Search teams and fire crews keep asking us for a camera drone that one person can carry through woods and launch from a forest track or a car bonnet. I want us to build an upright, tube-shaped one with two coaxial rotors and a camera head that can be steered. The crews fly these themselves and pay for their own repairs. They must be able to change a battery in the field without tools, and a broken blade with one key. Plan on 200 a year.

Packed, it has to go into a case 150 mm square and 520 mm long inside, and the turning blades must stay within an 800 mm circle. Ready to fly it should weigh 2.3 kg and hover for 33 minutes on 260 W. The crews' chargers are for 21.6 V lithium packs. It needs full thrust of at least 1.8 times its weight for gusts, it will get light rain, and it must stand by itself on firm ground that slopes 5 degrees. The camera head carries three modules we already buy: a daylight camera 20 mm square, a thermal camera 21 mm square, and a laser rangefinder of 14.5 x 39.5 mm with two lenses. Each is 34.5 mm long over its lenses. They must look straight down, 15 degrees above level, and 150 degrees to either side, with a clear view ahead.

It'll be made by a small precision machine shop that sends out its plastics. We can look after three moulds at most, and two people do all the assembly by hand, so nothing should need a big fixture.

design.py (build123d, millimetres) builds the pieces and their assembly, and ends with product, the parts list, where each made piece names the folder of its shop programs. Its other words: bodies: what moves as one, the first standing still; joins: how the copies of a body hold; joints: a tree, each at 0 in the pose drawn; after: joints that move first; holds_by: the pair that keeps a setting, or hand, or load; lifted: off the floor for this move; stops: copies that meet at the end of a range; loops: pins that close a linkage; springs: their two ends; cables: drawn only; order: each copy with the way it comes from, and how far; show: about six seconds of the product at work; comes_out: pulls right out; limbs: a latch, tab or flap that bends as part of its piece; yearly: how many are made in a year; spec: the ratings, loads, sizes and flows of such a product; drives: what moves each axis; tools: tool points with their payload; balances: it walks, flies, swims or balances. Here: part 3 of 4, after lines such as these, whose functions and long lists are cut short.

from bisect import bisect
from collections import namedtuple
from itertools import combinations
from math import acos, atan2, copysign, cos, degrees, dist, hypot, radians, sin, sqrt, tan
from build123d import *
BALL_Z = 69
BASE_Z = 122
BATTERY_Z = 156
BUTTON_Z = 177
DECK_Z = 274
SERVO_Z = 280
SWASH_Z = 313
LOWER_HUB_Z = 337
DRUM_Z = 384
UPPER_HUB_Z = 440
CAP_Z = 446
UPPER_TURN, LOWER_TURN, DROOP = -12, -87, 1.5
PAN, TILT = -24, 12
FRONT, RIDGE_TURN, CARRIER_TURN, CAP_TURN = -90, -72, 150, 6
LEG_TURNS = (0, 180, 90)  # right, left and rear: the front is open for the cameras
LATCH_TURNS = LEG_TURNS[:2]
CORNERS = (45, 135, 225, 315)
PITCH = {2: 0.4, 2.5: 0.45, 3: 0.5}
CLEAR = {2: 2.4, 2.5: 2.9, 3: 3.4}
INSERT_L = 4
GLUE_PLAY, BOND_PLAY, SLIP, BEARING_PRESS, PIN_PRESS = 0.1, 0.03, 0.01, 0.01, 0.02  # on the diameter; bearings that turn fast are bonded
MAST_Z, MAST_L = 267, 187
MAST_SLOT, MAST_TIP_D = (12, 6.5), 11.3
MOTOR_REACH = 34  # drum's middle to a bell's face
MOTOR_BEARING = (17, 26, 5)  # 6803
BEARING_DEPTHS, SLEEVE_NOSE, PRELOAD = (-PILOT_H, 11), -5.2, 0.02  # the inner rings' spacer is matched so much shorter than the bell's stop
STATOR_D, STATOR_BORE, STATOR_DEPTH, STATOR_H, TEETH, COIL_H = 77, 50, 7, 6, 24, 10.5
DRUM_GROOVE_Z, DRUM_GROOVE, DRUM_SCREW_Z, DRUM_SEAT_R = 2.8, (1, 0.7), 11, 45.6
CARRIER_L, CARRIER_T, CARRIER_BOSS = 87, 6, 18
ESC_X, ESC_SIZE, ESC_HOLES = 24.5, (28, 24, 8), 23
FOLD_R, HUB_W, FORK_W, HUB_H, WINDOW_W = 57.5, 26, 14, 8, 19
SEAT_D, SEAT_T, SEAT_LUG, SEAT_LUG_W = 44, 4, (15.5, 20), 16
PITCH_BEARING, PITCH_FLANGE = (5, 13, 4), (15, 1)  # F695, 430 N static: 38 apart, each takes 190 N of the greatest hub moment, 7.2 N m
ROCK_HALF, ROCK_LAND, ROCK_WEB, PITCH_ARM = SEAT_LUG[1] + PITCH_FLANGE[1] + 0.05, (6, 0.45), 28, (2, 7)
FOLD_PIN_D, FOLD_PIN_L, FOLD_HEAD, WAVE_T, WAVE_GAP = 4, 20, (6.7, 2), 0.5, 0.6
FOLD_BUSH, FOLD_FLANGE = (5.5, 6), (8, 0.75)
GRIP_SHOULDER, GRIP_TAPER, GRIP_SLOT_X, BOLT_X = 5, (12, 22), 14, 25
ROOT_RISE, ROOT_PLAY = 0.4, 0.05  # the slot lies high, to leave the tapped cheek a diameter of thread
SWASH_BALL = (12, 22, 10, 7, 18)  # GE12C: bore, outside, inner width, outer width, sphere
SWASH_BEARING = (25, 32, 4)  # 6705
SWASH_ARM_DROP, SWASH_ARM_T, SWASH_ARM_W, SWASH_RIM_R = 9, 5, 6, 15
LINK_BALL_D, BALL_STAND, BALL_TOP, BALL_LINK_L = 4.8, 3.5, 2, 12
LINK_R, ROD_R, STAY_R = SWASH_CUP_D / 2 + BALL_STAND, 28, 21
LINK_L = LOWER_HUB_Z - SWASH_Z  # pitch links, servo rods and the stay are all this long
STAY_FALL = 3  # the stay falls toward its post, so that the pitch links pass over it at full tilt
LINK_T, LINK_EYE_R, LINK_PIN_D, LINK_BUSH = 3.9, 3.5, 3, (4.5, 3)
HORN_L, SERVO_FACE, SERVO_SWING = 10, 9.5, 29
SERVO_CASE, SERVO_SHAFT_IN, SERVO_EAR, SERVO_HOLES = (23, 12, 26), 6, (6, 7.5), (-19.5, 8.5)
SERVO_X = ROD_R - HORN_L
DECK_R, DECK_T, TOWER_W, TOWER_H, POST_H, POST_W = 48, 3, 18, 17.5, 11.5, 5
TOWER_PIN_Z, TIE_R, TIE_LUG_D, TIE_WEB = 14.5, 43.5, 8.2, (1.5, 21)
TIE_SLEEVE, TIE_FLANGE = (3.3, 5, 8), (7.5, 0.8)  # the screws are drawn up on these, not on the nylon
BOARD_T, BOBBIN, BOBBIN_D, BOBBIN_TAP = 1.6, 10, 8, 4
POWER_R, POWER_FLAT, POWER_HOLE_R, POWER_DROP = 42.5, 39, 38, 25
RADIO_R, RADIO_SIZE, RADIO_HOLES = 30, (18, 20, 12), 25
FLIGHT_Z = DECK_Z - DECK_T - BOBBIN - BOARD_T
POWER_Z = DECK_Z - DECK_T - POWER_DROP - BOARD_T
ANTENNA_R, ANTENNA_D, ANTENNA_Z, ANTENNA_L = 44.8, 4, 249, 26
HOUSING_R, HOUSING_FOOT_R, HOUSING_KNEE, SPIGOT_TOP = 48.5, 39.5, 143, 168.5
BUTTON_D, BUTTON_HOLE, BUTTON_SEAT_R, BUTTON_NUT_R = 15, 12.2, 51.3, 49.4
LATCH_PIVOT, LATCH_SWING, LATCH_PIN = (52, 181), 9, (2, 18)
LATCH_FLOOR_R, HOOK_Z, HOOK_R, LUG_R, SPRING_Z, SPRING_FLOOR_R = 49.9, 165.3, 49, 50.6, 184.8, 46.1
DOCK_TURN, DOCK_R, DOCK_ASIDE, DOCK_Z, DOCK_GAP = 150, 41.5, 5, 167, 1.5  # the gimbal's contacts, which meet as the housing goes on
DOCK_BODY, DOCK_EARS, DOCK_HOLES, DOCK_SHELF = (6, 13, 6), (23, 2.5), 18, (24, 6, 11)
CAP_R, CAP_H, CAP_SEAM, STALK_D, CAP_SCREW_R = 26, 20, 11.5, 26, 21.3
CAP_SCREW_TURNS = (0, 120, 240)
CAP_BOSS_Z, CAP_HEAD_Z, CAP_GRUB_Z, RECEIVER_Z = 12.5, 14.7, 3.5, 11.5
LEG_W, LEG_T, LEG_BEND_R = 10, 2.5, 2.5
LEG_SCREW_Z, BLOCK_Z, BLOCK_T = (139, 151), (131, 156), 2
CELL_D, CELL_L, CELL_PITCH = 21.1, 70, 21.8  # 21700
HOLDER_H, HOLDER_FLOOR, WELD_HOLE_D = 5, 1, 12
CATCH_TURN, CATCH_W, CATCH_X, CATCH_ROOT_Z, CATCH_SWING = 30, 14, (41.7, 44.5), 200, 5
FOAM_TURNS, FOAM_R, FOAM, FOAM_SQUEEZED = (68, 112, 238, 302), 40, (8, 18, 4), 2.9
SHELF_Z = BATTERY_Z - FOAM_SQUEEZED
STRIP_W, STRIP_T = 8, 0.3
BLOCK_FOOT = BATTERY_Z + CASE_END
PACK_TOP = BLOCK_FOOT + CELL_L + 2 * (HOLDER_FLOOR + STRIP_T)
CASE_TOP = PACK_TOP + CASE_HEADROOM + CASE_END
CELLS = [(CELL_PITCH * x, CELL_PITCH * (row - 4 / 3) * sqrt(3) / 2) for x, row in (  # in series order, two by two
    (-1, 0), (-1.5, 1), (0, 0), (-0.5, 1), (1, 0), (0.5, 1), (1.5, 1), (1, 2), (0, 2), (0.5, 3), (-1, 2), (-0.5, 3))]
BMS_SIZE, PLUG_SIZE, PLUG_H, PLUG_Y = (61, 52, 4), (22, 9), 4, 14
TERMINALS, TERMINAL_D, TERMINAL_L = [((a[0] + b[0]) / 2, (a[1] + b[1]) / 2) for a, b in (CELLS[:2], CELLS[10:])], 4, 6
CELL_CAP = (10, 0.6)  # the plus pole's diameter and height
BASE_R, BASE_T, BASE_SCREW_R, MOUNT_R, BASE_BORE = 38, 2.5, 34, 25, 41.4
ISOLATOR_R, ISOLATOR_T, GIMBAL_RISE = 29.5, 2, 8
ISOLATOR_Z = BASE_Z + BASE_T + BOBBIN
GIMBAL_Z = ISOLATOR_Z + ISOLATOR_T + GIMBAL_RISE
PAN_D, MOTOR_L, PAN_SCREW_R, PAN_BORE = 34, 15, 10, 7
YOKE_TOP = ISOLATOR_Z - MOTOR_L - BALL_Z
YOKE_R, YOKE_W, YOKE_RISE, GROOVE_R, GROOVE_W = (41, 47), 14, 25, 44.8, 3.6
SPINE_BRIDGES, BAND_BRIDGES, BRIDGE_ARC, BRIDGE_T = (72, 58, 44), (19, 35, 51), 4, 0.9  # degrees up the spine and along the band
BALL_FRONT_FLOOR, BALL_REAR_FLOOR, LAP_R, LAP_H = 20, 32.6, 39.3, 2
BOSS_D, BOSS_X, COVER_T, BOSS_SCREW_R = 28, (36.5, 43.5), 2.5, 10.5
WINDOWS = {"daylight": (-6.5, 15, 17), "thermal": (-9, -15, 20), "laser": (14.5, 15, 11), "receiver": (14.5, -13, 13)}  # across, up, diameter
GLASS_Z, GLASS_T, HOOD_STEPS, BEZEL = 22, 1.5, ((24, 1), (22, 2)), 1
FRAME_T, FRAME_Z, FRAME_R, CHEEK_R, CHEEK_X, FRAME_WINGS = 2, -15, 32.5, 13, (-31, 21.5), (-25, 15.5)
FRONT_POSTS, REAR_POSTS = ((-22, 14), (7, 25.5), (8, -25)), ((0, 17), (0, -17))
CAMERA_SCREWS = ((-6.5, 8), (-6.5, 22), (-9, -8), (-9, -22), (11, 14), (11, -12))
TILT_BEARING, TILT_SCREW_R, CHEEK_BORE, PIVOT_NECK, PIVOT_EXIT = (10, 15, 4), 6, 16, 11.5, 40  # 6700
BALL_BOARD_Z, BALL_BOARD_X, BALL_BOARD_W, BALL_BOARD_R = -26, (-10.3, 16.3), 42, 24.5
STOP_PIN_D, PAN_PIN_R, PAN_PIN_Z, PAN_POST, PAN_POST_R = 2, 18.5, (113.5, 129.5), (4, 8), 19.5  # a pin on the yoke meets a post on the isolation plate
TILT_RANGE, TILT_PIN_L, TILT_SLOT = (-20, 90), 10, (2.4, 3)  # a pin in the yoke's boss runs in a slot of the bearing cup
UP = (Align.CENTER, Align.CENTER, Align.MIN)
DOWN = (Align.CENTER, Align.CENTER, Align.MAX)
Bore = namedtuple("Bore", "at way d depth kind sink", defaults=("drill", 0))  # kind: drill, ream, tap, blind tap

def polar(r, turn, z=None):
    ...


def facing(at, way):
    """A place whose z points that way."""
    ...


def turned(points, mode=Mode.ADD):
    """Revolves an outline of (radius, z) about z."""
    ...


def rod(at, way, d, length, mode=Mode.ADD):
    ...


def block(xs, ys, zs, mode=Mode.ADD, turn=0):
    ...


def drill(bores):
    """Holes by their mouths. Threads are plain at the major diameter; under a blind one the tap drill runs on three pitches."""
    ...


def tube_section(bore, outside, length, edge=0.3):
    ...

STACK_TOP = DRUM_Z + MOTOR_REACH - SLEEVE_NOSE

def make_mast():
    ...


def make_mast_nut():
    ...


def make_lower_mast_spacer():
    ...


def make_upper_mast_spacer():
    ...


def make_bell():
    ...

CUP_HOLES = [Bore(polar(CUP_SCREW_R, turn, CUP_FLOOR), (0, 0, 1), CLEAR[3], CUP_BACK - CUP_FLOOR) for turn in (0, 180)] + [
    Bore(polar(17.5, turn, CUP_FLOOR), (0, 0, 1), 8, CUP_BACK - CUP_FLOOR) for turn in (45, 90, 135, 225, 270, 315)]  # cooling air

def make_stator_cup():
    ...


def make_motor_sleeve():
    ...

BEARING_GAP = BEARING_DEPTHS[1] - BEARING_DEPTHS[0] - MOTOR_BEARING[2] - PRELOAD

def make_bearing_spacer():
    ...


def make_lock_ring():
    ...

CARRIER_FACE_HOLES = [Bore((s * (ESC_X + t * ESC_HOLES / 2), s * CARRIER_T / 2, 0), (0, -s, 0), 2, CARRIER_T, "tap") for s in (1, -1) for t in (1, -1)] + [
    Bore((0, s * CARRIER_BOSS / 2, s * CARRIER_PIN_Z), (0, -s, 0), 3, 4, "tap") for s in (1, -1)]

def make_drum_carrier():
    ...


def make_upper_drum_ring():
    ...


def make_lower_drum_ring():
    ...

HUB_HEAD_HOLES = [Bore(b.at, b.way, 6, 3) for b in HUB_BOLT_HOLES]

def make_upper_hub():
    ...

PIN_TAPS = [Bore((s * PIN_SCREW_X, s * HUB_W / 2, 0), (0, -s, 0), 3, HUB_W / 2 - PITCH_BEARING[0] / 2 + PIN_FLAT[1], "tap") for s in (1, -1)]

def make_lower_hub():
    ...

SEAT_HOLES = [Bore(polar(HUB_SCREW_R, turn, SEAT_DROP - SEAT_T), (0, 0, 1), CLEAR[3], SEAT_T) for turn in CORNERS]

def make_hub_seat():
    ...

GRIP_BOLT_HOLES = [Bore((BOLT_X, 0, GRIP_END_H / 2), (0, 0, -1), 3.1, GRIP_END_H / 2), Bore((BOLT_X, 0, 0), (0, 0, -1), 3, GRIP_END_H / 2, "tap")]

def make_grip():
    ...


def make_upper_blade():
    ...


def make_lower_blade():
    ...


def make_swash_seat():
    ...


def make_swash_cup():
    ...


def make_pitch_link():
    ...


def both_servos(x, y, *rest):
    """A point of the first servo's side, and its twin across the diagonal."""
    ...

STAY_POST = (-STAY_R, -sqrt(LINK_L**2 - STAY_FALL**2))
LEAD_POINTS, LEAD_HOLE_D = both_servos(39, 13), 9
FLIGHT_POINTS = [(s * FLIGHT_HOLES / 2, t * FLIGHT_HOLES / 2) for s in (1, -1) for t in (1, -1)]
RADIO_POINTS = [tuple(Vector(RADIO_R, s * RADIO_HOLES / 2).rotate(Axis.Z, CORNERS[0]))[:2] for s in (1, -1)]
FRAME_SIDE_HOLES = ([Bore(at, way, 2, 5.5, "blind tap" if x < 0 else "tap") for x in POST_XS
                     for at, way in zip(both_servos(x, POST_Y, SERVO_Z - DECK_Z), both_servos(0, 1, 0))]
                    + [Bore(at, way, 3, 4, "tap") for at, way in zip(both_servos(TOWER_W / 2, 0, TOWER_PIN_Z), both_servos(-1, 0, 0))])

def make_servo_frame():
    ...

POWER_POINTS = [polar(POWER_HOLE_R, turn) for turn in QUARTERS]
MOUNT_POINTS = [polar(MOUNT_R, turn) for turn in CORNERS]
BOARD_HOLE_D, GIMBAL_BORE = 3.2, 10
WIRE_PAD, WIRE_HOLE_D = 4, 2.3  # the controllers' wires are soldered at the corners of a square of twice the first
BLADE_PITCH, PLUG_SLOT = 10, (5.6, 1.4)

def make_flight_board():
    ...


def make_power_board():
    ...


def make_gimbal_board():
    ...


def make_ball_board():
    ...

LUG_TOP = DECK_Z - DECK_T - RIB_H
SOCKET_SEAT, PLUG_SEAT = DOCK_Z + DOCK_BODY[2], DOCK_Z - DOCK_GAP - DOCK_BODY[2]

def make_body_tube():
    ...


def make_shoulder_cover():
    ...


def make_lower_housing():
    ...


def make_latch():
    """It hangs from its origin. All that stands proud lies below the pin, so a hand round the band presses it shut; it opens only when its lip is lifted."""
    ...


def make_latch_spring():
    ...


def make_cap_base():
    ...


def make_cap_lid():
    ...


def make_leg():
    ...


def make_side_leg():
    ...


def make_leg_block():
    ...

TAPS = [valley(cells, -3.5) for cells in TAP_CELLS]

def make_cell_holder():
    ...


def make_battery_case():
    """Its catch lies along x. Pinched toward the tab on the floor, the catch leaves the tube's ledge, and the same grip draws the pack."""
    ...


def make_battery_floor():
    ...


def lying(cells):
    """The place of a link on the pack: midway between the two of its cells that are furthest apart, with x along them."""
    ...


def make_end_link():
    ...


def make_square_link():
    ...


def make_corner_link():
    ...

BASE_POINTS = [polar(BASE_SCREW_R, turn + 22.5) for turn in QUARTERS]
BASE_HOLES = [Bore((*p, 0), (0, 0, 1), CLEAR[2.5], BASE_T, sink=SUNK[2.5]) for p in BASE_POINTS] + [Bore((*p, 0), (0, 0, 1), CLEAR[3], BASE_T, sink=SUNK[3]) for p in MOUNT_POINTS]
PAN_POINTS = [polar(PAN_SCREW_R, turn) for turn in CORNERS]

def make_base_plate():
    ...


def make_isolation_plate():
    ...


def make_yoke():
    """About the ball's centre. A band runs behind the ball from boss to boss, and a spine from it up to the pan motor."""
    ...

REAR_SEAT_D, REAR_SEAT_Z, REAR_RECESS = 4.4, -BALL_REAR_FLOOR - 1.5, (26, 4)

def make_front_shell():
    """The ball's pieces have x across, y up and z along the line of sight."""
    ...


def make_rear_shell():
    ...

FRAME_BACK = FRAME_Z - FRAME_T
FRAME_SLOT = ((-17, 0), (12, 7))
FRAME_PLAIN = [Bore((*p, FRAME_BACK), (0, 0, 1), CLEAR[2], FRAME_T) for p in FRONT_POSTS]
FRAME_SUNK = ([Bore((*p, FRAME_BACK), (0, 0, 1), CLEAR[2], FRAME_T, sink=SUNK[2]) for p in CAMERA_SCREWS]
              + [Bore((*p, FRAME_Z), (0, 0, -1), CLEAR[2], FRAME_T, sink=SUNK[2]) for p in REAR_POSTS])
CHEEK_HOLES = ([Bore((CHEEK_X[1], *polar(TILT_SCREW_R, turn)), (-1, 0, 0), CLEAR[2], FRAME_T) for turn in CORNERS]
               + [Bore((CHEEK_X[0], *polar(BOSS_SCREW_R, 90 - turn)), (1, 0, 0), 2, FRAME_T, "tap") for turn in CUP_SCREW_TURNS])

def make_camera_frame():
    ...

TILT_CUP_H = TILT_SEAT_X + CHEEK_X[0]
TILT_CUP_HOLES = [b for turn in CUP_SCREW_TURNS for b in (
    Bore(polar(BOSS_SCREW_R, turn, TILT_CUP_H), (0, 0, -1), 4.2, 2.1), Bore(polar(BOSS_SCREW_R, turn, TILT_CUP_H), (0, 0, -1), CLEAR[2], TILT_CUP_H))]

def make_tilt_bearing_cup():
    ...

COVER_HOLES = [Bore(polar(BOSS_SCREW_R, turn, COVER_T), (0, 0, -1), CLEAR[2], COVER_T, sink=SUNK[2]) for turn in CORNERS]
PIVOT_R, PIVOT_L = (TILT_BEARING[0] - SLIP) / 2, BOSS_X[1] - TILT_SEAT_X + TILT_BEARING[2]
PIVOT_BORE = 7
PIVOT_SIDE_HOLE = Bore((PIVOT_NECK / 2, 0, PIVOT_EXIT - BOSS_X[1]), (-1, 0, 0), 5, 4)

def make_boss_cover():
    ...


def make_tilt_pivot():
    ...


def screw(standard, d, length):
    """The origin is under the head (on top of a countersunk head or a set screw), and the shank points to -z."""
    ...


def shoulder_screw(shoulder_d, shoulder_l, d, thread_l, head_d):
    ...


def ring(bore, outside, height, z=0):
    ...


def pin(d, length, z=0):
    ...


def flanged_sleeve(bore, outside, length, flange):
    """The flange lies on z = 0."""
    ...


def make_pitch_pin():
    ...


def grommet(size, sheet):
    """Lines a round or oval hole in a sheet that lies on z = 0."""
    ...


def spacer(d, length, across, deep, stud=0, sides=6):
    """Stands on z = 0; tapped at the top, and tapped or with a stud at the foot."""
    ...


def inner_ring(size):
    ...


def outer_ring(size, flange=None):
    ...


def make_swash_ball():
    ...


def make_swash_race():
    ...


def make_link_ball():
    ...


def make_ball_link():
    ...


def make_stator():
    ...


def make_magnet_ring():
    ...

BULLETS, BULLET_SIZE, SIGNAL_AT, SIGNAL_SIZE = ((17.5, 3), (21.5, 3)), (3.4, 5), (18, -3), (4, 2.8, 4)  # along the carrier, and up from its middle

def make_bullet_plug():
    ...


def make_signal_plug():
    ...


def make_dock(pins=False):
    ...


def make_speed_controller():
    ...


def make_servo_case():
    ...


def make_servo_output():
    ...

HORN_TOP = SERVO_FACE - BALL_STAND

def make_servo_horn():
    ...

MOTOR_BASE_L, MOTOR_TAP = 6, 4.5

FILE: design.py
def motor_base(d, shaft, screw_r, screw_d):
    with BuildPart() as base:
        turned(tube_section(shaft + 0.04, d, MOTOR_BASE_L))
        drill([Bore(polar(screw_r, turn, 0), (0, 0, 1), screw_d, MOTOR_TAP) for turn in CORNERS])
    return base.part


def motor_rotor(d, shaft, bore, screw_r, screw_d):
    with BuildPart() as rotor:
        turned([(bore / 2, 0.5), (shaft / 2, 0.5), (shaft / 2, MOTOR_BASE_L + 0.05), (shaft / 2 + 1, MOTOR_BASE_L + 0.05), (shaft / 2 + 1, MOTOR_BASE_L + 0.4), (d / 2, MOTOR_BASE_L + 0.4),
                (d / 2, MOTOR_L - 0.4), (d / 2 - 0.4, MOTOR_L), (bore / 2, MOTOR_L)])
        drill([Bore(polar(screw_r, turn, MOTOR_L), (0, 0, -1), screw_d, MOTOR_TAP) for turn in CORNERS])
    return rotor.part


LENS_Z, CAMERA_L, CAMERA_TAP = BALL_FRONT_FLOOR - 0.5, 20, 3.6


def camera(window, side, screws):
    x, y, d = WINDOWS[window]
    with BuildPart() as module:
        block((x - side / 2, x + side / 2), (y - side / 2, y + side / 2), (FRAME_Z, FRAME_Z + CAMERA_L))
        rod((x, y, LENS_Z), (0, 0, -1), d - 1, LENS_Z - FRAME_Z - CAMERA_L)
        rod((x, y, LENS_Z), (0, 0, -1), d - 4, 1, Mode.SUBTRACT)
        drill([Bore((*p, FRAME_Z), (0, 0, 1), 2, CAMERA_TAP) for p in screws])
    return module.part


def make_rangefinder():
    with BuildPart() as module:
        block((6, 16.5), (-19, 20.5), (FRAME_Z, CHEEK_R + 1))
        block((6, 20.5), (-19, 20.5), (CHEEK_R + 1, CHEEK_R + 3))
        for x, y, d in (WINDOWS["laser"], WINDOWS["receiver"]):
            rod((x, y, LENS_Z), (0, 0, -1), d - 1.4, 4)
            rod((x, y, LENS_Z), (0, 0, -1), d - 4, 1, Mode.SUBTRACT)
        drill([Bore((*p, FRAME_Z), (0, 0, 1), 2, CAMERA_TAP) for p in CAMERA_SCREWS[4:]])
    return module.part


VIDEO_X, VIDEO_H = (-9, 13), 8


def make_video_module():
    with BuildPart() as module:
        block(VIDEO_X, (-12, 12), (FRAME_BACK, FRAME_BACK - VIDEO_H))
        for y in (-8, -4, 4, 8):
            block(VIDEO_X, (y - 1, y + 1), (FRAME_BACK - VIDEO_H + 2, FRAME_BACK - VIDEO_H), Mode.SUBTRACT)
    return module.part


def window(name):
    with BuildPart() as glass:
        Cylinder((WINDOWS[name][2] - GLUE_PLAY) / 2, GLASS_T, align=UP)
    return glass.part


def make_receiver():
    with BuildPart() as module:
        Cylinder(17, 1.2, align=UP)
        block((-11, 11), (-11, 11), (1.2, 5.2))  # the ceramic patch
    return module.part


def make_radio():
    with BuildPart() as radio:
        Box(*RADIO_SIZE, align=UP)
        with BuildSketch():
            SlotCenterToCenter(RADIO_HOLES, 5, rotation=90)
            with GridLocations(1, RADIO_HOLES, 1, 2):
                Circle(CLEAR[2] / 2, mode=Mode.SUBTRACT)
        extrude(amount=2)
    return radio.part


def make_cell():
    r, cap, top = CELL_D / 2, CELL_CAP[0] / 2, CELL_L - CELL_CAP[1]
    with BuildPart() as cell:
        turned([(0, 0), (r - 0.4, 0), (r, 0.4), (r, top - 0.4), (r - 0.4, top), (cap, top), (cap, CELL_L), (0, CELL_L)])
    return cell.part


SOCKET_H = POWER_Z - PLUG_H - PACK_TOP


def make_protection_board():
    with BuildPart() as bms:
        with BuildSketch():
            RectangleRounded(*BMS_SIZE[:2], 12)
            with Locations(*TERMINALS):
                Circle(TERMINAL_D / 2 + 0.05, mode=Mode.SUBTRACT)
        extrude(amount=BMS_SIZE[2])
        block((-PLUG_SIZE[0] / 2, PLUG_SIZE[0] / 2), (PLUG_Y - PLUG_SIZE[1] / 2, PLUG_Y + PLUG_SIZE[1] / 2), (1, SOCKET_H - 0.3))
        for s in (1, -1):
            block((s * BLADE_PITCH / 2 - 0.5, s * BLADE_PITCH / 2 + 0.5), (PLUG_Y - 2.8, PLUG_Y + 2.8), (SOCKET_H - 6, SOCKET_H), Mode.SUBTRACT)
    return bms.part


def make_battery_plug():
    with BuildPart() as plug:
        Box(*PLUG_SIZE, PLUG_H, align=DOWN)
        with GridLocations(BLADE_PITCH, 1, 2, 1):
            Box(1, 5, PLUG_H + 5.5, align=DOWN)
            Box(1, 4.6, BOARD_T + 1, align=UP)
    return plug.part


BUTTON_THREAD, BUTTON_L = 7, 10.5  # with its potted back, from which the lead leaves sideways


def make_button():
    with BuildPart() as button:
        turned([(0, -BUTTON_L), (4.5, -BUTTON_L), (4.5, -BUTTON_THREAD), (6, -BUTTON_THREAD), (6, 0), (BUTTON_D / 2, 0), (BUTTON_D / 2, 0.8), (BUTTON_D / 2 - 1.2, 1.8),
                (5, 1.8), (5, 1), (4.5, 1), (4.5, 1.8), ("arc", 2.3, 2.15), (0, 2.25)])
    return button.part


def make_foam_pad():
    """Drawn free: the pack squeezes it by a good quarter, and the four press with 40 N."""
    with BuildPart() as pad:
        block((FOAM_R - FOAM[0], FOAM_R), (-FOAM[1] / 2, FOAM[1] / 2), (0, FOAM[2]))
    return pad.part


def make_cable_bush():
    """Its shoulder lies between the isolation plate and the gimbal board."""
    r, top = GIMBAL_BORE / 2, ISOLATOR_T + GIMBAL_RISE - 0.1
    with BuildPart() as bush:
        turned([(r - 0.9, 0.2), (r - 0.1, 0.2), (r - 0.1, ISOLATOR_T), (r + 0.8, ISOLATOR_T), (r + 0.8, top), (r - 0.9, top)])
    return bush.part


def make_button_nut():
    with BuildPart() as nut:
        with BuildSketch():
            RegularPolygon(7, 6, major_radius=False, rotation=30)
            Circle(6, mode=Mode.SUBTRACT)
        extrude(amount=2)
    return nut.part


# ================================================================ places
def turn_z(angle, z=0):
    return Pos(0, 0, z) * Rot(0, 0, angle)


def spot(place, *xyz):
    return [round(v, 3) for v in (place * Pos(*xyz)).position]


def heading(place, *xyz):
    return [round(v, 5) for v in (place * Pos(*xyz)).position - place.position]


def aimed(at, x, z):
    return Location(Plane(at, x_dir=x, z_dir=z))


def seated(bore, depth=0):
    """The place of a screw whose head lies at a hole's mouth, or so far in front of it."""
    return facing(Vector(bore.at) - Vector(bore.way) * depth, -Vector(bore.way))


X, Y, Z = Vector(1, 0, 0), Vector(0, 1, 0), Vector(0, 0, 1)
FLIP = Rot(180, 0, 0)
CARRIER = turn_z(CARRIER_TURN, DRUM_Z)
STATORS = [CARRIER * Pos(0, 0, MOTOR_REACH) * FLIP, CARRIER * Pos(0, 0, -MOTOR_REACH)]
BELLS = [turn_z(UPPER_TURN, DRUM_Z + MOTOR_REACH) * FLIP, turn_z(LOWER_TURN, DRUM_Z - MOTOR_REACH)]
ESCS = [CARRIER * aimed((s * ESC_X, s * CARRIER_T / 2, 0), s * X, s * Y) for s in (1, -1)]
BULLET_PLACES = [esc * Pos(x - ESC_X, -up, ESC_SIZE[2]) for esc in ESCS for x, up in BULLETS]

SIGNAL_PLACES = [esc * Pos(SIGNAL_AT[0] - ESC_X, -SIGNAL_AT[1], ESC_SIZE[2]) for esc in ESCS]
DRUM_SCREWS = [CARRIER * facing((s * DRUM_SEAT_R, 0, t * DRUM_SCREW_Z), s * X) for t in (1, -1) for s in (1, -1)]
UPPER, LOWER = turn_z(UPPER_TURN, UPPER_HUB_Z), turn_z(LOWER_TURN, LOWER_HUB_Z)
FORKS = [hub * turn_z(half) * Pos(FOLD_R, 0, 0) for hub in (UPPER, LOWER) for half in (0, 180)]
GRIPS = [fork * Rot(0, DROOP, 0) * Pos(0, WAVE_GAP / 2, 0) for fork in FORKS]
ROCKERS = [LOWER * aimed((s * (SEAT_LUG[1] + PITCH_FLANGE[1] - PITCH_BEARING[2]), 0, 0), -Z, s * X) for s in (1, -1)]
LINKS = [LOWER * turn_z(half) * Pos(0, LINK_R, 0) * Rot(0, 90, 0) for half in (0, 180)]
SWASH, DECK = Pos(0, 0, SWASH_Z), Pos(0, 0, DECK_Z)
ARM_Z = SWASH_Z - SWASH_ARM_DROP
STAY_Z, STAY_WAY = ARM_Z - STAY_FALL, Vector(0, -STAY_POST[1], STAY_FALL)
SERVOS = [aimed((SERVO_X, -SERVO_FACE, SERVO_Z), X, Y), aimed((-SERVO_FACE, SERVO_X, SERVO_Z), Y, X)]
BALLS = [aimed((ROD_R, 0, SERVO_Z), Z, Y), aimed((ROD_R, 0, ARM_Z), -Z, X),  # two to a servo's rod, two to the stay, one to a pitch link
         aimed((0, ROD_R, SERVO_Z), Z, X), aimed((0, ROD_R, ARM_Z), -Z, Y),
         aimed((*STAY_POST, STAY_Z), Y, Z), aimed((-STAY_R, 0, ARM_Z), -STAY_WAY, -X),
         *(turn_z(LOWER_TURN + half, SWASH_Z) * aimed((0, LINK_R, 0), Z, Y) for half in (0, 180))]
EYES = [*BALLS[:4], aimed((*STAY_POST, STAY_Z), STAY_WAY, X.cross(STAY_WAY)), *BALLS[5:]]  # the stay's eye leans on the post's upright ball
ON_HORNS, ON_OTHERS, ROD_L = (0, 2), (1, 3, 4, 5, 6, 7), 12
RODS = [EYES[k] * facing(((LINK_L + ROD_L) / 2, 0, 0), X) for k in (0, 2, 4, 6, 7)]
RADIO = turn_z(CORNERS[0], DECK_Z) * Pos(RADIO_R, 0, 0)
CAP = turn_z(CAP_TURN, CAP_Z)
LATCHES = [turn_z(turn) * Pos(LATCH_PIVOT[0], 0, LATCH_PIVOT[1]) for turn in LATCH_TURNS]
SPRINGS = [turn_z(turn) * facing((SPRING_FLOOR_R, 0, SPRING_Z), X) for turn in LATCH_TURNS]
BUTTON = turn_z(FRONT) * facing((BUTTON_SEAT_R, 0, BUTTON_Z), X)
LEGS = ["Side leg-1", "Side leg-2", "Leg-1"]
LEG_HOLES = [turn_z(turn) * facing((HOUSING_R, 0, z), X) for turn in LEG_TURNS for z in LEG_SCREW_Z]
DOCKS = [turn_z(DOCK_TURN, SOCKET_SEAT) * Pos(DOCK_R, DOCK_ASIDE, 0) * FLIP, turn_z(DOCK_TURN, PLUG_SEAT) * Pos(DOCK_R, DOCK_ASIDE, 0)]
DOCK_SCREWS = [dock * Pos(0, s * DOCK_HOLES / 2, 0) for dock in DOCKS for s in (1, -1)]
TIES = [Pos(polar(TIE_R, turn, LUG_TOP - TIE_SLEEVE[2])) for turn in CORNERS]
CASE = turn_z(CATCH_TURN)
CELL_Z = BLOCK_FOOT + HOLDER_FLOOR + STRIP_T
CELL_PLACES = [Pos(*c, CELL_Z) if k // 2 % 2 else Pos(*c, CELL_Z + CELL_L) * FLIP for k, c in enumerate(CELLS)]
HOLDERS = [Pos(0, 0, BLOCK_FOOT), Pos(0, 0, PACK_TOP) * Rot(0, 180, 0)]
UNDER, OVER = Pos(0, 0, CELL_Z - STRIP_T), Pos(0, 0, CELL_Z + CELL_L)
YOKE = turn_z(PAN, BALL_Z)
SIGHT = YOKE * Rot(90 + TILT, 0, 0)
BAND = YOKE * Rot(YOKE_RISE, 0, 0)
BOSSES = [BAND * aimed((s * BOSS_X[1], 0, 0), Y, s * X) for s in (1, -1)]
TILT_CUP = SIGHT * aimed((CHEEK_X[0], 0, 0), Z, -X)
TILT_RINGS = TILT_CUP * Pos(0, 0, TILT_CUP_H - TILT_BEARING[2])
BALL_BOARD = SIGHT * Pos(0, 0, BALL_BOARD_Z) * FLIP
PAN_POST_AT = polar(PAN_POST_R, FRONT)
FRONT_POST_L, STAY_POST_L = BALL_FRONT_FLOOR - FRAME_Z, STAY_Z - BALL_STAND - DECK_Z - POST_H
REAR_POST_L, SHELL_POST_L = FRAME_BACK - BALL_BOARD_Z, BALL_REAR_FLOOR + BALL_BOARD_Z - BOARD_T

# Sockets on the boards: the angle about the mast, and the radius of the mouth. Those near the middle face inward.
SOCKET_Z, SMALL_SOCKET_Z, CORE_PITCH = 2.2, 1.5, 1.5
FLIGHT_SOCKETS = {"servo 1": (-21, 31), "servo 2": (111, 31), "radio": (72, 31), "power": (196, 30),
                  "upper controller": (CARRIER_TURN + 90, 10), "lower controller": (CARRIER_TURN - 90, 10), "receiver": (CARRIER_TURN, 10)}
POWER_SOCKETS = {"flight board": (206, 36), "button": (253, 40), "gimbal": (156, 39)}
GIMBAL_SOCKETS = {"power": (165, 27.5), "video": (15, 27.5), "pan motor": (270, 27.5), "ball": (90, 9)}
BALL_SOCKETS = {"daylight": (-9.5, -15.5), "rangefinder": (-9.5, -7.2), "gimbal": (-9.5, 4.1), "thermal": (-9.5, 15.5), "tilt motor": (15.5, 8.2), "video": (15.5, -5.2)}  # x and y of the mouth

if __name__ == "__main__":
    cap_screw = lambda d, length: screw("ISO4762", d, length)
    button_screw = lambda d, length: screw("ISO7380", d, length)
    sunk_screw = lambda d, length: screw("ISO10642", d, length)
    insert = lambda d, length=INSERT_L: ring(d, d + 1, length, -length)

    def each(piece, places):
        return [place * piece for place in places]

    assembly = Compound(children=[
        DECK * make_servo_frame(),  # Servo frame-1
        *each(grommet((LEAD_HOLE_D, LEAD_HOLE_D), DECK_T), [Pos(*p, DECK_Z - DECK_T) for p in LEAD_POINTS]),  # Deck grommet
        Pos(0, 0, MAST_Z) * make_mast(),  # Mast-1
        *each(make_mast_nut(), [Pos(0, 0, DECK_Z - DECK_T) * FLIP, Pos(0, 0, STACK_TOP)]),  # Mast nut
        *each(cap_screw(3, 4), [DECK * seated(b) for b in FRAME_SIDE_HOLES[4:]] + [CARRIER * seated(b) for b in CARRIER_FACE_HOLES[4:6]]),  # Locating screw
        Pos(0, 0, DECK_Z + TOWER_H) * make_lower_mast_spacer(),  # Lower mast spacer-1
        Pos(0, 0, SWASH_Z + SWASH_BALL[2] / 2) * make_upper_mast_spacer(),  # Upper mast spacer-1
        # ---- motors
        CARRIER * make_drum_carrier(),  # Drum carrier-1
        *each(make_stator_cup(), STATORS),  # Stator cup
        *each(make_motor_sleeve(), STATORS),  # Motor sleeve
        *each(make_stator(), STATORS),  # Stator
        *each(cap_screw(3, 8), [motor * seated(b) for motor in STATORS for b in CUP_HOLES[:2]]),  # Cup screw
        *each(inner_ring(MOTOR_BEARING), [motor * Pos(0, 0, z) for motor in STATORS for z in BEARING_DEPTHS]),  # Motor bearing inner ring
        *each(outer_ring(MOTOR_BEARING), [bell * Pos(0, 0, z) for bell in BELLS for z in BEARING_DEPTHS]),  # Motor bearing outer ring
        *each(make_bearing_spacer(), [motor * Pos(0, 0, BEARING_DEPTHS[1] - BEARING_GAP - PRELOAD / 2) for motor in STATORS]),  # Bearing spacer
        *each(make_lock_ring(), [motor * Pos(0, 0, SLEEVE_NOSE) for motor in STATORS]),  # Lock ring
        *each(make_bell(), BELLS),  # Bell
        *each(make_magnet_ring(), BELLS),  # Magnet ring
        *each(make_speed_controller(), ESCS),  # Speed controller
        *each(cap_screw(2, 6), [CARRIER * seated(b, 2) for b in CARRIER_FACE_HOLES[:4]]),  # Controller screw
        *each(make_bullet_plug(), BULLET_PLACES),  # Bullet plug
        *each(make_signal_plug(), SIGNAL_PLACES),  # Signal plug
        Pos(0, 0, DRUM_Z) * make_upper_drum_ring(),  # Upper drum ring-1
        Pos(0, 0, DRUM_Z) * make_lower_drum_ring(),  # Lower drum ring-1
        *each(cap_screw(2, 8), DRUM_SCREWS),  # Drum screw
        # ---- rotors
        UPPER * make_upper_hub(),  # Upper hub-1
        *each(cap_screw(3, 30), [UPPER * seated(b, -b.depth) for b in HUB_HEAD_HOLES]),  # Hub screw
        LOWER * make_hub_seat(),  # Hub seat-1
        *each(button_screw(3, 10), [LOWER * seated(b) for b in SEAT_HOLES]),  # Seat screw
        *each(outer_ring(PITCH_BEARING, PITCH_FLANGE), ROCKERS),  # Pitch bearing outer ring
        *each(inner_ring(PITCH_BEARING), ROCKERS),  # Pitch bearing inner ring
        *each(make_pitch_pin(), ROCKERS),  # Pitch pin
        *each(screw("ISO4026", 3, 10), [LOWER * seated(b, 10 - b.depth) for b in PIN_TAPS]),  # Pin set screw
        LOWER * make_lower_hub(),  # Lower hub-1
        *each(make_grip(), GRIPS),  # Grip
        *each(shoulder_screw(FOLD_PIN_D, FOLD_PIN_L, 3, 4, 6.5), [fork * facing((0, FOLD_HEAD[1] - HUB_W / 2, 0), -Y) for fork in FORKS]),  # Fold screw
        *each(ring(FOLD_BUSH[0] + 0.1, FOLD_FLANGE[0], WAVE_T), [fork * facing((0, FOLD_FLANGE[1] + (WAVE_GAP - WAVE_T - FORK_W) / 2, 0), Y) for fork in FORKS]),  # Wave washer
        *each(flanged_sleeve(FOLD_PIN_D + 0.03, FOLD_BUSH[0] - 0.03, FOLD_BUSH[1], FOLD_FLANGE), [fork * facing((0, s * FORK_W / 2, 0), -s * Y) for fork in FORKS for s in (-1, 1)]),  # Fold bush
        *each(make_upper_blade(), [grip * Pos(BOLT_X, 0, ROOT_RISE) for grip in GRIPS[:2]]),  # Upper blade
        *each(make_lower_blade(), [grip * Pos(BOLT_X, 0, ROOT_RISE) for grip in GRIPS[2:]]),  # Lower blade
        *each(button_screw(3, 10), [grip * seated(GRIP_BOLT_HOLES[0]) for grip in GRIPS]),  # Blade bolt
        # ---- swashplate and servos
        SWASH * make_swash_ball(),  # Swash ball-1
        SWASH * make_swash_race(),  # Swash race-1
        SWASH * make_swash_seat(),  # Swash seat-1
        SWASH * Pos(0, 0, -SWASH_BEARING[2] / 2) * inner_ring(SWASH_BEARING),  # Swash bearing inner ring-1
        SWASH * Pos(0, 0, -SWASH_BEARING[2] / 2) * outer_ring(SWASH_BEARING),  # Swash bearing outer ring-1
        SWASH * turn_z(LOWER_TURN) * make_swash_cup(),  # Swash cup-1
        *each(make_pitch_link(), LINKS),  # Pitch link
        *each(ring(LINK_PIN_D + 0.03, LINK_BUSH[0] + 0.04, LINK_BUSH[1], -LINK_BUSH[1] / 2), LINKS),  # Link bush
        *each(shoulder_screw(LINK_PIN_D, 2 * PITCH_ARM[0], 2, 5, 5), [link * Pos(0, 0, -PITCH_ARM[0]) * FLIP for link in LINKS]),  # Link screw
        *each(make_link_ball(), BALLS),  # Link ball
        *each(make_ball_link(), EYES),  # Ball link
        *each(cap_screw(2, 8), [BALLS[k] * Pos(0, 0, BALL_TOP) for k in ON_HORNS]),  # Horn ball screw
        *each(cap_screw(2, 10), [BALLS[k] * Pos(0, 0, BALL_TOP) for k in ON_OTHERS]),  # Ball screw
        *each(pin(2, ROD_L, -ROD_L), RODS),  # Link rod
        Pos(*STAY_POST, DECK_Z + POST_H) * spacer(2, STAY_POST_L, 4, 6, 3),  # Stay post-1
        *each(make_servo_case(), SERVOS),  # Servo case
        *each(make_servo_output(), SERVOS),  # Servo output
        *each(make_servo_horn(), SERVOS),  # Servo horn
        *each(button_screw(2.5, 5), [servo * Pos(0, 0, HORN_TOP) for servo in SERVOS]),  # Horn screw
        *each(cap_screw(2, 6), [servo * Pos(x, 0, -SERVO_EAR[1]) * FLIP for servo in SERVOS for x in SERVO_HOLES]),  # Servo screw
        # ---- electronics
        *each(spacer(3, BOBBIN, BOBBIN_D, BOBBIN_TAP, sides=0), [Pos(*p, FLIGHT_Z + BOARD_T) for p in FLIGHT_POINTS] + [Pos(*p, BASE_Z + BASE_T) for p in MOUNT_POINTS]),  # Bobbin
        *each(sunk_screw(3, 6), [Pos(*p, DECK_Z) for p in FLIGHT_POINTS]),  # Deck screw
        Pos(0, 0, FLIGHT_Z) * make_flight_board(),  # Flight board-1
        *each(button_screw(3, 5), [Pos(*p, FLIGHT_Z) * FLIP for p in FLIGHT_POINTS]),  # Flight board screw
        *each(spacer(3, POWER_DROP, 5.5, 6, 4), [Pos(*p, DECK_Z - DECK_T) * FLIP for p in POWER_POINTS]),  # Power board spacer
        Pos(0, 0, POWER_Z) * make_power_board(),  # Power board-1
        Pos(0, PLUG_Y, POWER_Z) * make_battery_plug(),  # Battery plug-1
        *each(button_screw(3, 6), [Pos(*p, POWER_Z) * FLIP for p in POWER_POINTS] + [Pos(*p, GIMBAL_Z + BOARD_T) for p in MOUNT_POINTS]),  # Board screw
        RADIO * make_radio(),  # Radio-1
        *each(cap_screw(2, 5), [Pos(*p, DECK_Z + 2) for p in RADIO_POINTS]),  # Radio screw
        Pos(polar(ANTENNA_R, RIDGE_TURN, ANTENNA_Z)) * pin(ANTENNA_D, ANTENNA_L),  # Antenna-1
        # ---- covers
        Location() * make_body_tube(),  # Body tube-1
        DOCKS[0] * make_dock(),  # Dock socket-1
        DOCKS[1] * make_dock(pins=True),  # Dock plug-1
        *each(insert(2), DOCK_SCREWS),  # Dock insert
        *each(cap_screw(2, 6), [place * Pos(0, 0, DOCK_EARS[1]) for place in DOCK_SCREWS]),  # Dock screw
        Location() * make_shoulder_cover(),  # Shoulder cover-1
        *each(insert(3), [Pos(polar(TIE_R, turn, DECK_Z)) * FLIP for turn in CORNERS] + [CAP * facing((STALK_D / 2, 0, CAP_GRUB_Z), X)]),  # Insert M3
        *each(flanged_sleeve(*TIE_SLEEVE, TIE_FLANGE), TIES),  # Tie sleeve
        *each(cap_screw(3, 20), [place * FLIP for place in TIES]),  # Tie screw
        BUTTON * make_button(),  # Power button-1
        BUTTON * Pos(0, 0, BUTTON_NUT_R - BUTTON_SEAT_R) * FLIP * make_button_nut(),  # Button nut-1
        *each(make_latch(), LATCHES),  # Latch
        *each(pin(*LATCH_PIN), [latch * facing((0, -LATCH_PIN[1] / 2, 0), Y) for latch in LATCHES]),  # Latch pin
        *each(make_latch_spring(), SPRINGS),  # Latch spring
        CAP * make_cap_base(),  # Cap base-1
        CAP * make_cap_lid(),  # Cap lid-1
        CAP * facing((MAST_TIP_D / 2 + 6, 0, CAP_GRUB_Z), X) * screw("ISO4026", 3, 6),  # Cap set screw-1
        *each(insert(2, 3), [CAP * Pos(polar(CAP_SCREW_R, turn, CAP_BOSS_Z)) for turn in CAP_SCREW_TURNS]),  # Cap insert
        *each(cap_screw(2, 5), [CAP * Pos(polar(CAP_SCREW_R, turn, CAP_HEAD_Z)) for turn in CAP_SCREW_TURNS]),  # Cap screw
        CAP * Pos(0, 0, RECEIVER_Z) * make_receiver(),  # Satellite receiver-1
        # ---- battery
        *each(make_cell_holder(), HOLDERS),  # Cell holder
        *each(make_cell(), CELL_PLACES),  # Cell
        *each(ring(CELL_CAP[0] + 1, CELL_D - 0.9, 0.3, CELL_L - CELL_CAP[1]), CELL_PLACES),  # Cell ring
        *each(make_square_link(), [UNDER * lying(CELLS[k:k + 4]) for k in (0, 4, 8)] + [OVER * lying(CELLS[2:6])]),  # Square link
        OVER * lying(CELLS[6:10]) * make_corner_link(),  # Corner link-1
        *each(make_end_link(), [OVER * lying(CELLS[:2]), OVER * lying(CELLS[10:])]),  # End link
        *each(pin(TERMINAL_D, TERMINAL_L), [OVER * Pos(*c, STRIP_T) for c in TERMINALS]),  # Pack terminal
        Pos(0, 0, PACK_TOP) * make_protection_board(),  # Protection board-1
        CASE * make_battery_case(),  # Battery case-1
        Pos(0, 0, BATTERY_Z) * make_battery_floor(),  # Battery floor-1
        # ---- lower housing and legs
        Location() * make_lower_housing(),  # Lower housing-1
        *each(make_foam_pad(), [turn_z(turn, SHELF_Z) for turn in FOAM_TURNS]),  # Foam pad
        *each(make_side_leg(), [turn_z(turn) for turn in LEG_TURNS[:2]]),  # Side leg
        turn_z(LEG_TURNS[2]) * make_leg(),  # Leg-1
        *each(make_leg_block(), [turn_z(turn) * aimed((HOUSING_R + LEG_T, 0, sum(BLOCK_Z) / 2), Z, X) for turn in LEG_TURNS]),  # Leg block
        *each(insert(2.5), LEG_HOLES + [Pos(*p, BASE_Z + BASE_T) * FLIP for p in BASE_POINTS]),  # Housing insert
        *each(button_screw(2.5, 8), [hole * Pos(0, 0, LEG_T + BLOCK_T) for hole in LEG_HOLES]),  # Leg screw
        Pos(0, 0, BASE_Z) * make_base_plate(),  # Base plate-1
        *each(sunk_screw(2.5, 6), [Pos(0, 0, BASE_Z) * seated(b) for b in BASE_HOLES[:4]]),  # Base screw
        *each(sunk_screw(3, 6), [Pos(0, 0, BASE_Z) * seated(b) for b in BASE_HOLES[4:]]),  # Bobbin screw
        # ---- gimbal
        Pos(0, 0, ISOLATOR_Z) * make_isolation_plate(),  # Isolation plate-1
        Pos(0, 0, ISOLATOR_Z) * make_cable_bush(),  # Cable bush-1
        *each(spacer(3, GIMBAL_RISE, 5.5, 5.5, 5), [Pos(*p, ISOLATOR_Z + ISOLATOR_T) for p in MOUNT_POINTS]),  # Gimbal board spacer
        Pos(0, 0, GIMBAL_Z) * make_gimbal_board(),  # Gimbal board-1
        Pos(0, 0, ISOLATOR_Z) * FLIP * motor_base(PAN_D, 10, PAN_SCREW_R, 2.5),  # Pan motor base-1
        turn_z(PAN, ISOLATOR_Z) * FLIP * motor_rotor(PAN_D, 10, PAN_BORE, PAN_SCREW_R, 2.5),  # Pan motor rotor-1
        *each(button_screw(2.5, 6), [Pos(*p, ISOLATOR_Z + ISOLATOR_T) for p in PAN_POINTS]),  # Pan motor screw
        Pos(*PAN_POST_AT, ISOLATOR_Z - PAN_POST[1]) * spacer(2, PAN_POST[1], PAN_POST[0], 4, sides=0),  # Stop post-1
        Pos(*PAN_POST_AT, ISOLATOR_Z + ISOLATOR_T) * cap_screw(2, 5),  # Stop screw-1
        YOKE * make_yoke(),  # Yoke-1
        *each(cap_screw(2.5, 8), [YOKE * Pos(*p, YOKE_TOP - 4.5) * FLIP for p in PAN_POINTS]),  # Yoke screw
        turn_z(PAN, PAN_PIN_Z[0]) * Pos(0, PAN_PIN_R, 0) * pin(STOP_PIN_D, PAN_PIN_Z[1] - PAN_PIN_Z[0]),  # Pan stop pin-1
        BAND * facing((-BOSS_X[1], -BOSS_SCREW_R, 0), X) * pin(STOP_PIN_D, TILT_PIN_L),  # Tilt stop pin-1
        BOSSES[0] * make_boss_cover(),  # Boss cover-1
        BOSSES[1] * make_tilt_pivot(),  # Tilt pivot-1
        BOSSES[1] * seated(PIVOT_SIDE_HOLE, -2.6) * ring(3.8, PIVOT_SIDE_HOLE.d - GLUE_PLAY, 2),  # Pivot bush-1
        BOSSES[1] * ring(5.6, PIVOT_BORE - GLUE_PLAY, 10, -PIVOT_L - 5),  # Pivot sleeve-1
        *each(sunk_screw(2, 12), [BOSSES[0] * seated(b) for b in COVER_HOLES]),  # Cover screw
        *each(sunk_screw(2, 6), [BOSSES[1] * seated(b) for b in COVER_HOLES]),  # Pivot screw
        *each(insert(2), [BOSSES[1] * seated(b, -COVER_T) for b in COVER_HOLES]),  # Yoke insert
        SIGHT * aimed((CHEEK_X[1], 0, 0), Y, X) * motor_base(BOSS_D, 6, TILT_SCREW_R, 2),  # Tilt motor base-1
        BAND * aimed((CHEEK_X[1], 0, 0), Y, X) * motor_rotor(BOSS_D, 6, 3, BOSS_SCREW_R, 2),  # Tilt motor rotor-1
        *each(cap_screw(2, 5), [SIGHT * seated(b, -FRAME_T) * FLIP for b in CHEEK_HOLES[:4]] + [TILT_CUP * seated(b, -b.depth) for b in TILT_CUP_HOLES[::2]]),  # Cheek screw
        TILT_CUP * make_tilt_bearing_cup(),  # Tilt bearing cup-1
        TILT_RINGS * outer_ring(TILT_BEARING),  # Tilt bearing outer ring-1
        TILT_RINGS * inner_ring(TILT_BEARING),  # Tilt bearing inner ring-1
        SIGHT * make_camera_frame(),  # Camera frame-1
        SIGHT * Pos(*FRAME_SLOT[0], FRAME_BACK) * grommet(FRAME_SLOT[1], FRAME_T),  # Frame grommet-1
        SIGHT * camera("daylight", 20, CAMERA_SCREWS[:2]),  # Daylight camera-1
        SIGHT * camera("thermal", 21, CAMERA_SCREWS[2:4]),  # Thermal camera-1
        SIGHT * make_rangefinder(),  # Rangefinder-1
        SIGHT * make_video_module(),  # Video module-1
        *each(sunk_screw(2, 5), [SIGHT * seated(b) for b in FRAME_SUNK]),  # Camera screw
        *each(spacer(2, FRONT_POST_L, 4, 5, 3), [SIGHT * Pos(*p, BALL_FRONT_FLOOR) * FLIP for p in FRONT_POSTS]),  # Front post
        *each(spacer(2, REAR_POST_L, 4, REAR_POST_L / 2), [SIGHT * Pos(*p, BALL_BOARD_Z) for p in REAR_POSTS]),  # Rear post
        BALL_BOARD * make_ball_board(),  # Ball board-1
        *each(spacer(2, SHELL_POST_L, 4, 3.5, 4), [BALL_BOARD * Pos(*p, BOARD_T) for p in REAR_POSTS]),  # Shell post
        *each(cap_screw(2, 5), [SIGHT * seated(b) for b in FRAME_PLAIN]),  # Shell screw
        *each(cap_screw(2, 4), [SIGHT * Pos(*p, REAR_SEAT_Z) * FLIP for p in REAR_POSTS]),  # Rear screw
        SIGHT * make_front_shell(),  # Front shell-1
        SIGHT * make_rear_shell(),  # Rear shell-1
        SIGHT * Pos(*WINDOWS["daylight"][:2], GLASS_Z) * window("daylight"),  # Daylight window-1
        SIGHT * Pos(*WINDOWS["thermal"][:2], GLASS_Z) * window("thermal"),  # Thermal window-1
        SIGHT * Pos(*WINDOWS["laser"][:2], GLASS_Z) * window("laser"),  # Laser window-1
        SIGHT * Pos(*WINDOWS["receiver"][:2], GLASS_Z) * window("receiver"),  # Receiver window-1
    ])


# ================================================================ the product
def copies(name, *numbers):
    return [f"{name}-{n}" for n in numbers]


def run(name, first, last):
    return copies(name, *range(first, last + 1))


def made(name, material, finish, **more):
    return {name: {"folder": name.lower().replace(" ", "_"), "material": material, "finish": finish, **more}}


def bought(names, what, finish=None, material=None, grams=None, threads=None):
    entry = {"bought": what, "finish": finish, "material": material, "grams": grams, "threads": threads}
    return {name: {k: v for k, v in entry.items() if v} for name in names.split(", ")}


def thread(d, start, end, male=False, pitch=None):
    return {"male": male, "d": d, "pitch": pitch or PITCH[d], "from": list(start), "to": list(end)}


def spacer_threads(d, length, deep, stud=0):
    return [thread(d, (0, 0, length), (0, 0, length - deep)), thread(d, (0, 0, 0), (0, 0, -stud if stud else deep), bool(stud))]

def motor_threads(d, r, z, way):
    return [thread(d, polar(r, turn, z), polar(r, turn, z + way * MOTOR_TAP)) for turn in CORNERS]


def camera_threads(points):
    return [thread(2, (*p, FRAME_Z), (*p, FRAME_Z + CAMERA_TAP)) for p in points]


def put(names, way=None, travel=20):
    step = {"put": [names] if isinstance(names, str) else names}
    return {**step, "from": [round(v, 5) for v in way], "travel": travel} if way is not None else step


def along_z(names, places, travel=12):
    """A step for each copy, which comes along its own z."""
    return [put(name, heading(place, 0, 0, 1), travel) for name, place in zip(names, places)]


def group(name, steps, way, travel):
    return [{"group": name, "steps": steps}, put("@" + name, way, travel)]


def hinge(name, on, moves, at, axis, swing=None, **more):
    return {"name": name, "type": "hinge", "on": on, "moves": moves, "at": list(at), "axis": list(axis), **({"range": list(swing)} if swing else {}), **more}


def cable(d, colour, corners, bodies="frame"):
    """A cable through corners, each rounded to a little over three diameters, or to six where it bends gently; bodies: one name, or one for each corner."""
    corners = [Vector(c) for c in corners]
    bodies = [bodies] * len(corners) if isinstance(bodies, str) else bodies
    ways = [(b - a).normalized() for a, b in zip(corners, corners[1:])]
    through = [(bodies[0], corners[0], ways[0])]
    for k in range(1, len(corners) - 1):
        half = radians(ways[k - 1].get_angle(ways[k])) / 2
        radius = 3.1 * d if half > 0.4 else 6 * d
        cut, inward = radius * tan(half), (ways[k] - ways[k - 1]).normalized() if half > 1e-3 else Vector()
        if half > 0.05 and (corners[k] - ways[k - 1] * cut - through[-1][1]).dot(ways[k - 1]) > 0.3:
            through.append((bodies[k], corners[k] - ways[k - 1] * cut, ways[k - 1]))
        through.append((bodies[k], corners[k] + inward * radius * (1 / cos(half) - 1), (ways[k - 1] + ways[k]).normalized()))
        if half > 0.05 and (corners[k + 1] - corners[k]).length > cut + 0.3:
            through.append((bodies[k], corners[k] + ways[k] * cut, ways[k]))
    through.append((bodies[-1], corners[-1], ways[-1]))
    return {"d": d, "finish": colour + " plastic", "through": [[body, [round(v, 2) for v in at], [round(v, 3) for v in way]] for body, at, way in through]}


def socket(sockets, name, board_z, out=0, aside=0):
    """The mouth of a board's socket, or a point so far in front of it and beside its middle."""
    turn, r = sockets[name]
    return tuple(Vector(r + (out if r > 20 else -out), aside, board_z + BOARD_T + SOCKET_Z).rotate(Axis.Z, turn))


def side_by_side(colours):
    """The cores of a flat lead: each one's colour, and its place beside the middle."""
    return [(colour, CORE_PITCH * (k - (len(colours.split()) - 1) / 2)) for k, colour in enumerate(colours.split())]


def wiring():
    flight = lambda name, *more: socket(FLIGHT_SOCKETS, name, FLIGHT_Z, *more)
    power = lambda name, *more: socket(POWER_SOCKETS, name, POWER_Z, *more)
    gimbal = lambda name, *more: socket(GIMBAL_SOCKETS, name, GIMBAL_Z, *more)
    dock = lambda aside, z: spot(turn_z(DOCK_TURN), DOCK_R, DOCK_ASIDE + aside, z)
    level = lambda point, z: (*point[:2], z)
    cables = []
    for s, name in ((1, "upper controller"), (-1, "lower controller")):  # supply and signal up the mast, three phases to the stator
        here = lambda x, y, z: spot(turn_z(CARRIER_TURN), s * x, s * y, z)
        face = CARRIER_T / 2 + ESC_SIZE[2]
        for side, colour, out, (land, up) in zip((1, -1), ("red", "black"), (23.5, 26.5), BULLETS):
            cables.append(cable(2.4, colour, [here(side * WIRE_PAD, WIRE_PAD, POWER_Z + BOARD_T), here(side * WIRE_PAD, WIRE_PAD, POWER_Z + 6), here(side * 1.7, 1.7, FLIGHT_Z - 2),
                                              here(side * 1.7, 1.7, DRUM_Z + up), here(side * 1.7, out, DRUM_Z + up), here(land, out, DRUM_Z + up), here(land, face + BULLET_SIZE[1], DRUM_Z + up)]))
        land, up = SIGNAL_AT
        cables.append(cable(1.2, "white", [flight(name), here(0, 3.6, flight(name)[2]), here(0, 3.6, DRUM_Z - 1.5), here(0, 17, DRUM_Z - 1.5), here(land, 17, DRUM_Z + up),
                                           here(land, face + SIGNAL_SIZE[2] / 2, DRUM_Z + up)]))
        coil = DRUM_Z + s * (MOTOR_REACH - STATOR_DEPTH - (STATOR_H + COIL_H) / 2)
        cables += [cable(3.4, "black", [here(x, 8, DRUM_Z + s * ESC_SIZE[1] / 2), here(x, 8, coil)]) for x in (27.5, 31, 34.5)]
    beside = lambda z: polar(3.5, CARRIER_TURN, z)
    cables.append(cable(1.6, "grey", [flight("receiver"), beside(flight("receiver")[2]), beside(CAP_Z - 20), (0, 0, CAP_Z), (0, 0, CAP_Z + RECEIVER_Z)]))
    for k, name in enumerate(("servo 1", "servo 2")):
        cables.append(cable(1.5, "orange", [both_servos(SERVO_X + SERVO_SHAFT_IN, -22, SERVO_Z)[k], both_servos(37.5, -19, SERVO_Z)[k], flight(name, 9.5), flight(name)]))
    over_radio = DECK_Z + RADIO_SIZE[2]
    cables.append(cable(1.5, "grey", [flight("radio"), flight("radio", 10), level(flight("radio", 10), over_radio + 6), (20, 27, over_radio + 6), (20, 27, over_radio)]))
    cables.append(cable(1.2, "black", [polar(ANTENNA_R, RIDGE_TURN, ANTENNA_Z + ANTENNA_L), polar(ANTENNA_R, RIDGE_TURN, over_radio + 4), (35, -14, over_radio + 4), (35, 7, over_radio + 4),
                                       (20, 16, over_radio + 4), (20, 16, over_radio)]))
    for colour, aside in side_by_side("red black orange orange black yellow white white white white"):  # 24 AWG PTFE cores, good for 3 A each
        cables.append(cable(1.1, colour, [power("flight board", 0, aside), power("flight board", 6, aside), flight("power", 9, aside), flight("power", 0, aside)]))
    button = BUTTON_SEAT_R - BUTTON_L + 1.5
    cables.append(cable(1.4, "grey", [power("button"), power("button", 5.5), level(power("button", 5.5), POWER_Z), polar(button, FRONT, CASE_TOP - 3), polar(button, FRONT, BUTTON_Z + 4.5)]))
    over_board = GIMBAL_Z + BOARD_T + SOCKET_Z
    for colour, aside in side_by_side("yellow black white white"):  # 24 AWG again, to the dock and on from it
        cables.append(cable(1.1, colour, [power("gimbal", 0, aside), power("gimbal", 5.5, aside), level(power("gimbal", 5.5, aside), CASE_TOP), dock(aside + 1.5, SOCKET_SEAT + 15), dock(aside + 1.5, SOCKET_SEAT)]))
        cables.append(cable(1.1, colour, [dock(aside + 1.5, PLUG_SEAT), dock(aside + 1.5, over_board), gimbal("power", 4, aside), gimbal("power", 0, aside)], "payload"))
    between, down = FLIGHT_Z - 4.5, DOCK_TURN - 2
    cables.append(cable(1.2, "black", [(24, 20, over_radio), (24, 20, over_radio + 8), (*LEAD_POINTS[1], over_radio + 8), (*LEAD_POINTS[1], between), (0, 31, between), polar(44, down, between),
                                       polar(44, down, CASE_TOP), dock(-3.5, SOCKET_SEAT + 15), dock(-3.5, SOCKET_SEAT)]))
    across = BATTERY_Z - 4.4
    cables.append(cable(1.2, "black", [dock(-3.5, PLUG_SEAT), dock(-3.5, across), (-20, 12, across), (20, 12, across), (27, 20, across), gimbal("video", 9), gimbal("video")], "payload"))
    pan_turn = GIMBAL_SOCKETS["pan motor"][0]
    cables.append(cable(1.5, "grey", [polar(PAN_D / 2, pan_turn - 22, ISOLATOR_Z - 3), level(gimbal("pan motor", 7), ISOLATOR_Z - 3), gimbal("pan motor", 7), gimbal("pan motor")], "payload"))
    r, behind = YOKE_R[0] + 2.2, BALL_BOARD_Z - BOARD_T - SMALL_SOCKET_Z
    mouth = lambda name, out=0: (BALL_SOCKETS[name][0] + copysign(out, BALL_SOCKETS[name][0]), -BALL_SOCKETS[name][1], behind)
    spine = [spot(YOKE, 0, *polar(r, up)) for up in (90, *SPINE_BRIDGES, YOKE_RISE)]
    band = [spot(BAND, *polar(r, 90 + turn, 0)) for turn in (*BAND_BRIDGES, 67)] + [spot(BAND, -PIVOT_EXIT - 0.6, 0, 0)]
    inside = [spot(SIGHT, *p) for p in ((CHEEK_X[0], 0, 0), (-20, 0, 0), (-20, 0, FRAME_BACK - 1), mouth("gimbal", 10), mouth("gimbal"))]
    # Ten loose 30 AWG PTFE cores, which slide on each other as the axes twist them between their stops
    cables.append(cable(2.2, "black", [gimbal("ball"), (0, 0, gimbal("ball")[2]), (0, 0, ISOLATOR_Z), *spine, *band, *inside], ["payload"] * 3 + ["yoke"] * 10 + ["ball"] * 5))
    for name, start, x, y in (("daylight", [(-8, 5, -6), (-8, 1.8, -6)], -14, 1.8), ("thermal", [(-8, -4.5, -6), (-8, -1.3, -6)], -14.5, -1.3), ("rangefinder", [(6, 0.3, -9.5)], -16.5, 0.3)):
        cables.append(cable(1, "grey", [spot(SIGHT, *p) for p in (*start, (x, y, start[-1][2]), (x, y, FRAME_BACK - 2.5), mouth(name, 4.5), mouth(name))], "ball"))
    module = (VIDEO_X[1], mouth("video")[1], FRAME_BACK - VIDEO_H / 2)
    cables.append(cable(1, "grey", [spot(SIGHT, *p) for p in (module, (mouth("video", 4)[0], *module[1:]), mouth("video", 4), mouth("video"))], "ball"))
    cables.append(cable(1.5, "grey", [spot(SIGHT, *p) for p in ((CHEEK_X[1] + 3, 0, -BOSS_D / 2), (CHEEK_X[1] + 3, -3, FRAME_BACK - 3), mouth("tilt motor", 5), mouth("tilt motor"))], "ball"))
    for k in (3, 8):  # the pack's upper taps
        cables.append(cable(1, "white", [(*CELLS[k], CELL_Z + CELL_L + STRIP_T), (*CELLS[k], PACK_TOP)], "battery"))
    cables += [cable(1, "white", [(*at, CELL_Z), (*at, PACK_TOP)], "battery") for at in TAPS]  # the lower taps come up between the cells
    return cables


def motor_steps(k):
    """One motor onto the carrier: the cup with its stator, the bell with its bearings, and the lock ring."""
    n, out = k + 1, -Vector(heading(STATORS[k], 0, 0, 1))
    rings = lambda m: copies("Motor bearing inner ring", m) + copies("Motor bearing outer ring", m)
    return [*group(f"stator {n}", [put(f"Stator cup-{n}"), put(f"Motor sleeve-{n}", -out), put(f"Stator-{n}", out)], out, 10),
            put(copies("Cup screw", 2 * k + 1, 2 * k + 2), out),
            *group(f"bell {n}", [put(f"Bell-{n}"), put(f"Magnet ring-{n}", -out), put(rings(2 * k + 1), out), put(f"Bearing spacer-{n}", -out), put(rings(2 * k + 2), -out)], out, 25),
            put(f"Lock ring-{n}", out, 10)]


def ball_screw(k):
    return f"Horn ball screw-{ON_HORNS.index(k) + 1}" if k in ON_HORNS else f"Ball screw-{ON_OTHERS.index(k) + 1}"


def rod_end(n):
    return copies("Link ball", n) + copies("Ball link", n)


def rod_steps(k, way):
    up = Vector(heading(EYES[2 * k], 1, 0, 0))
    return group(f"rod {k + 1}", [put(f"Link rod-{k + 1}"), put(rod_end(2 * k + 1), -up, 8), put(rod_end(2 * k + 2), up, 8)], way, 15)
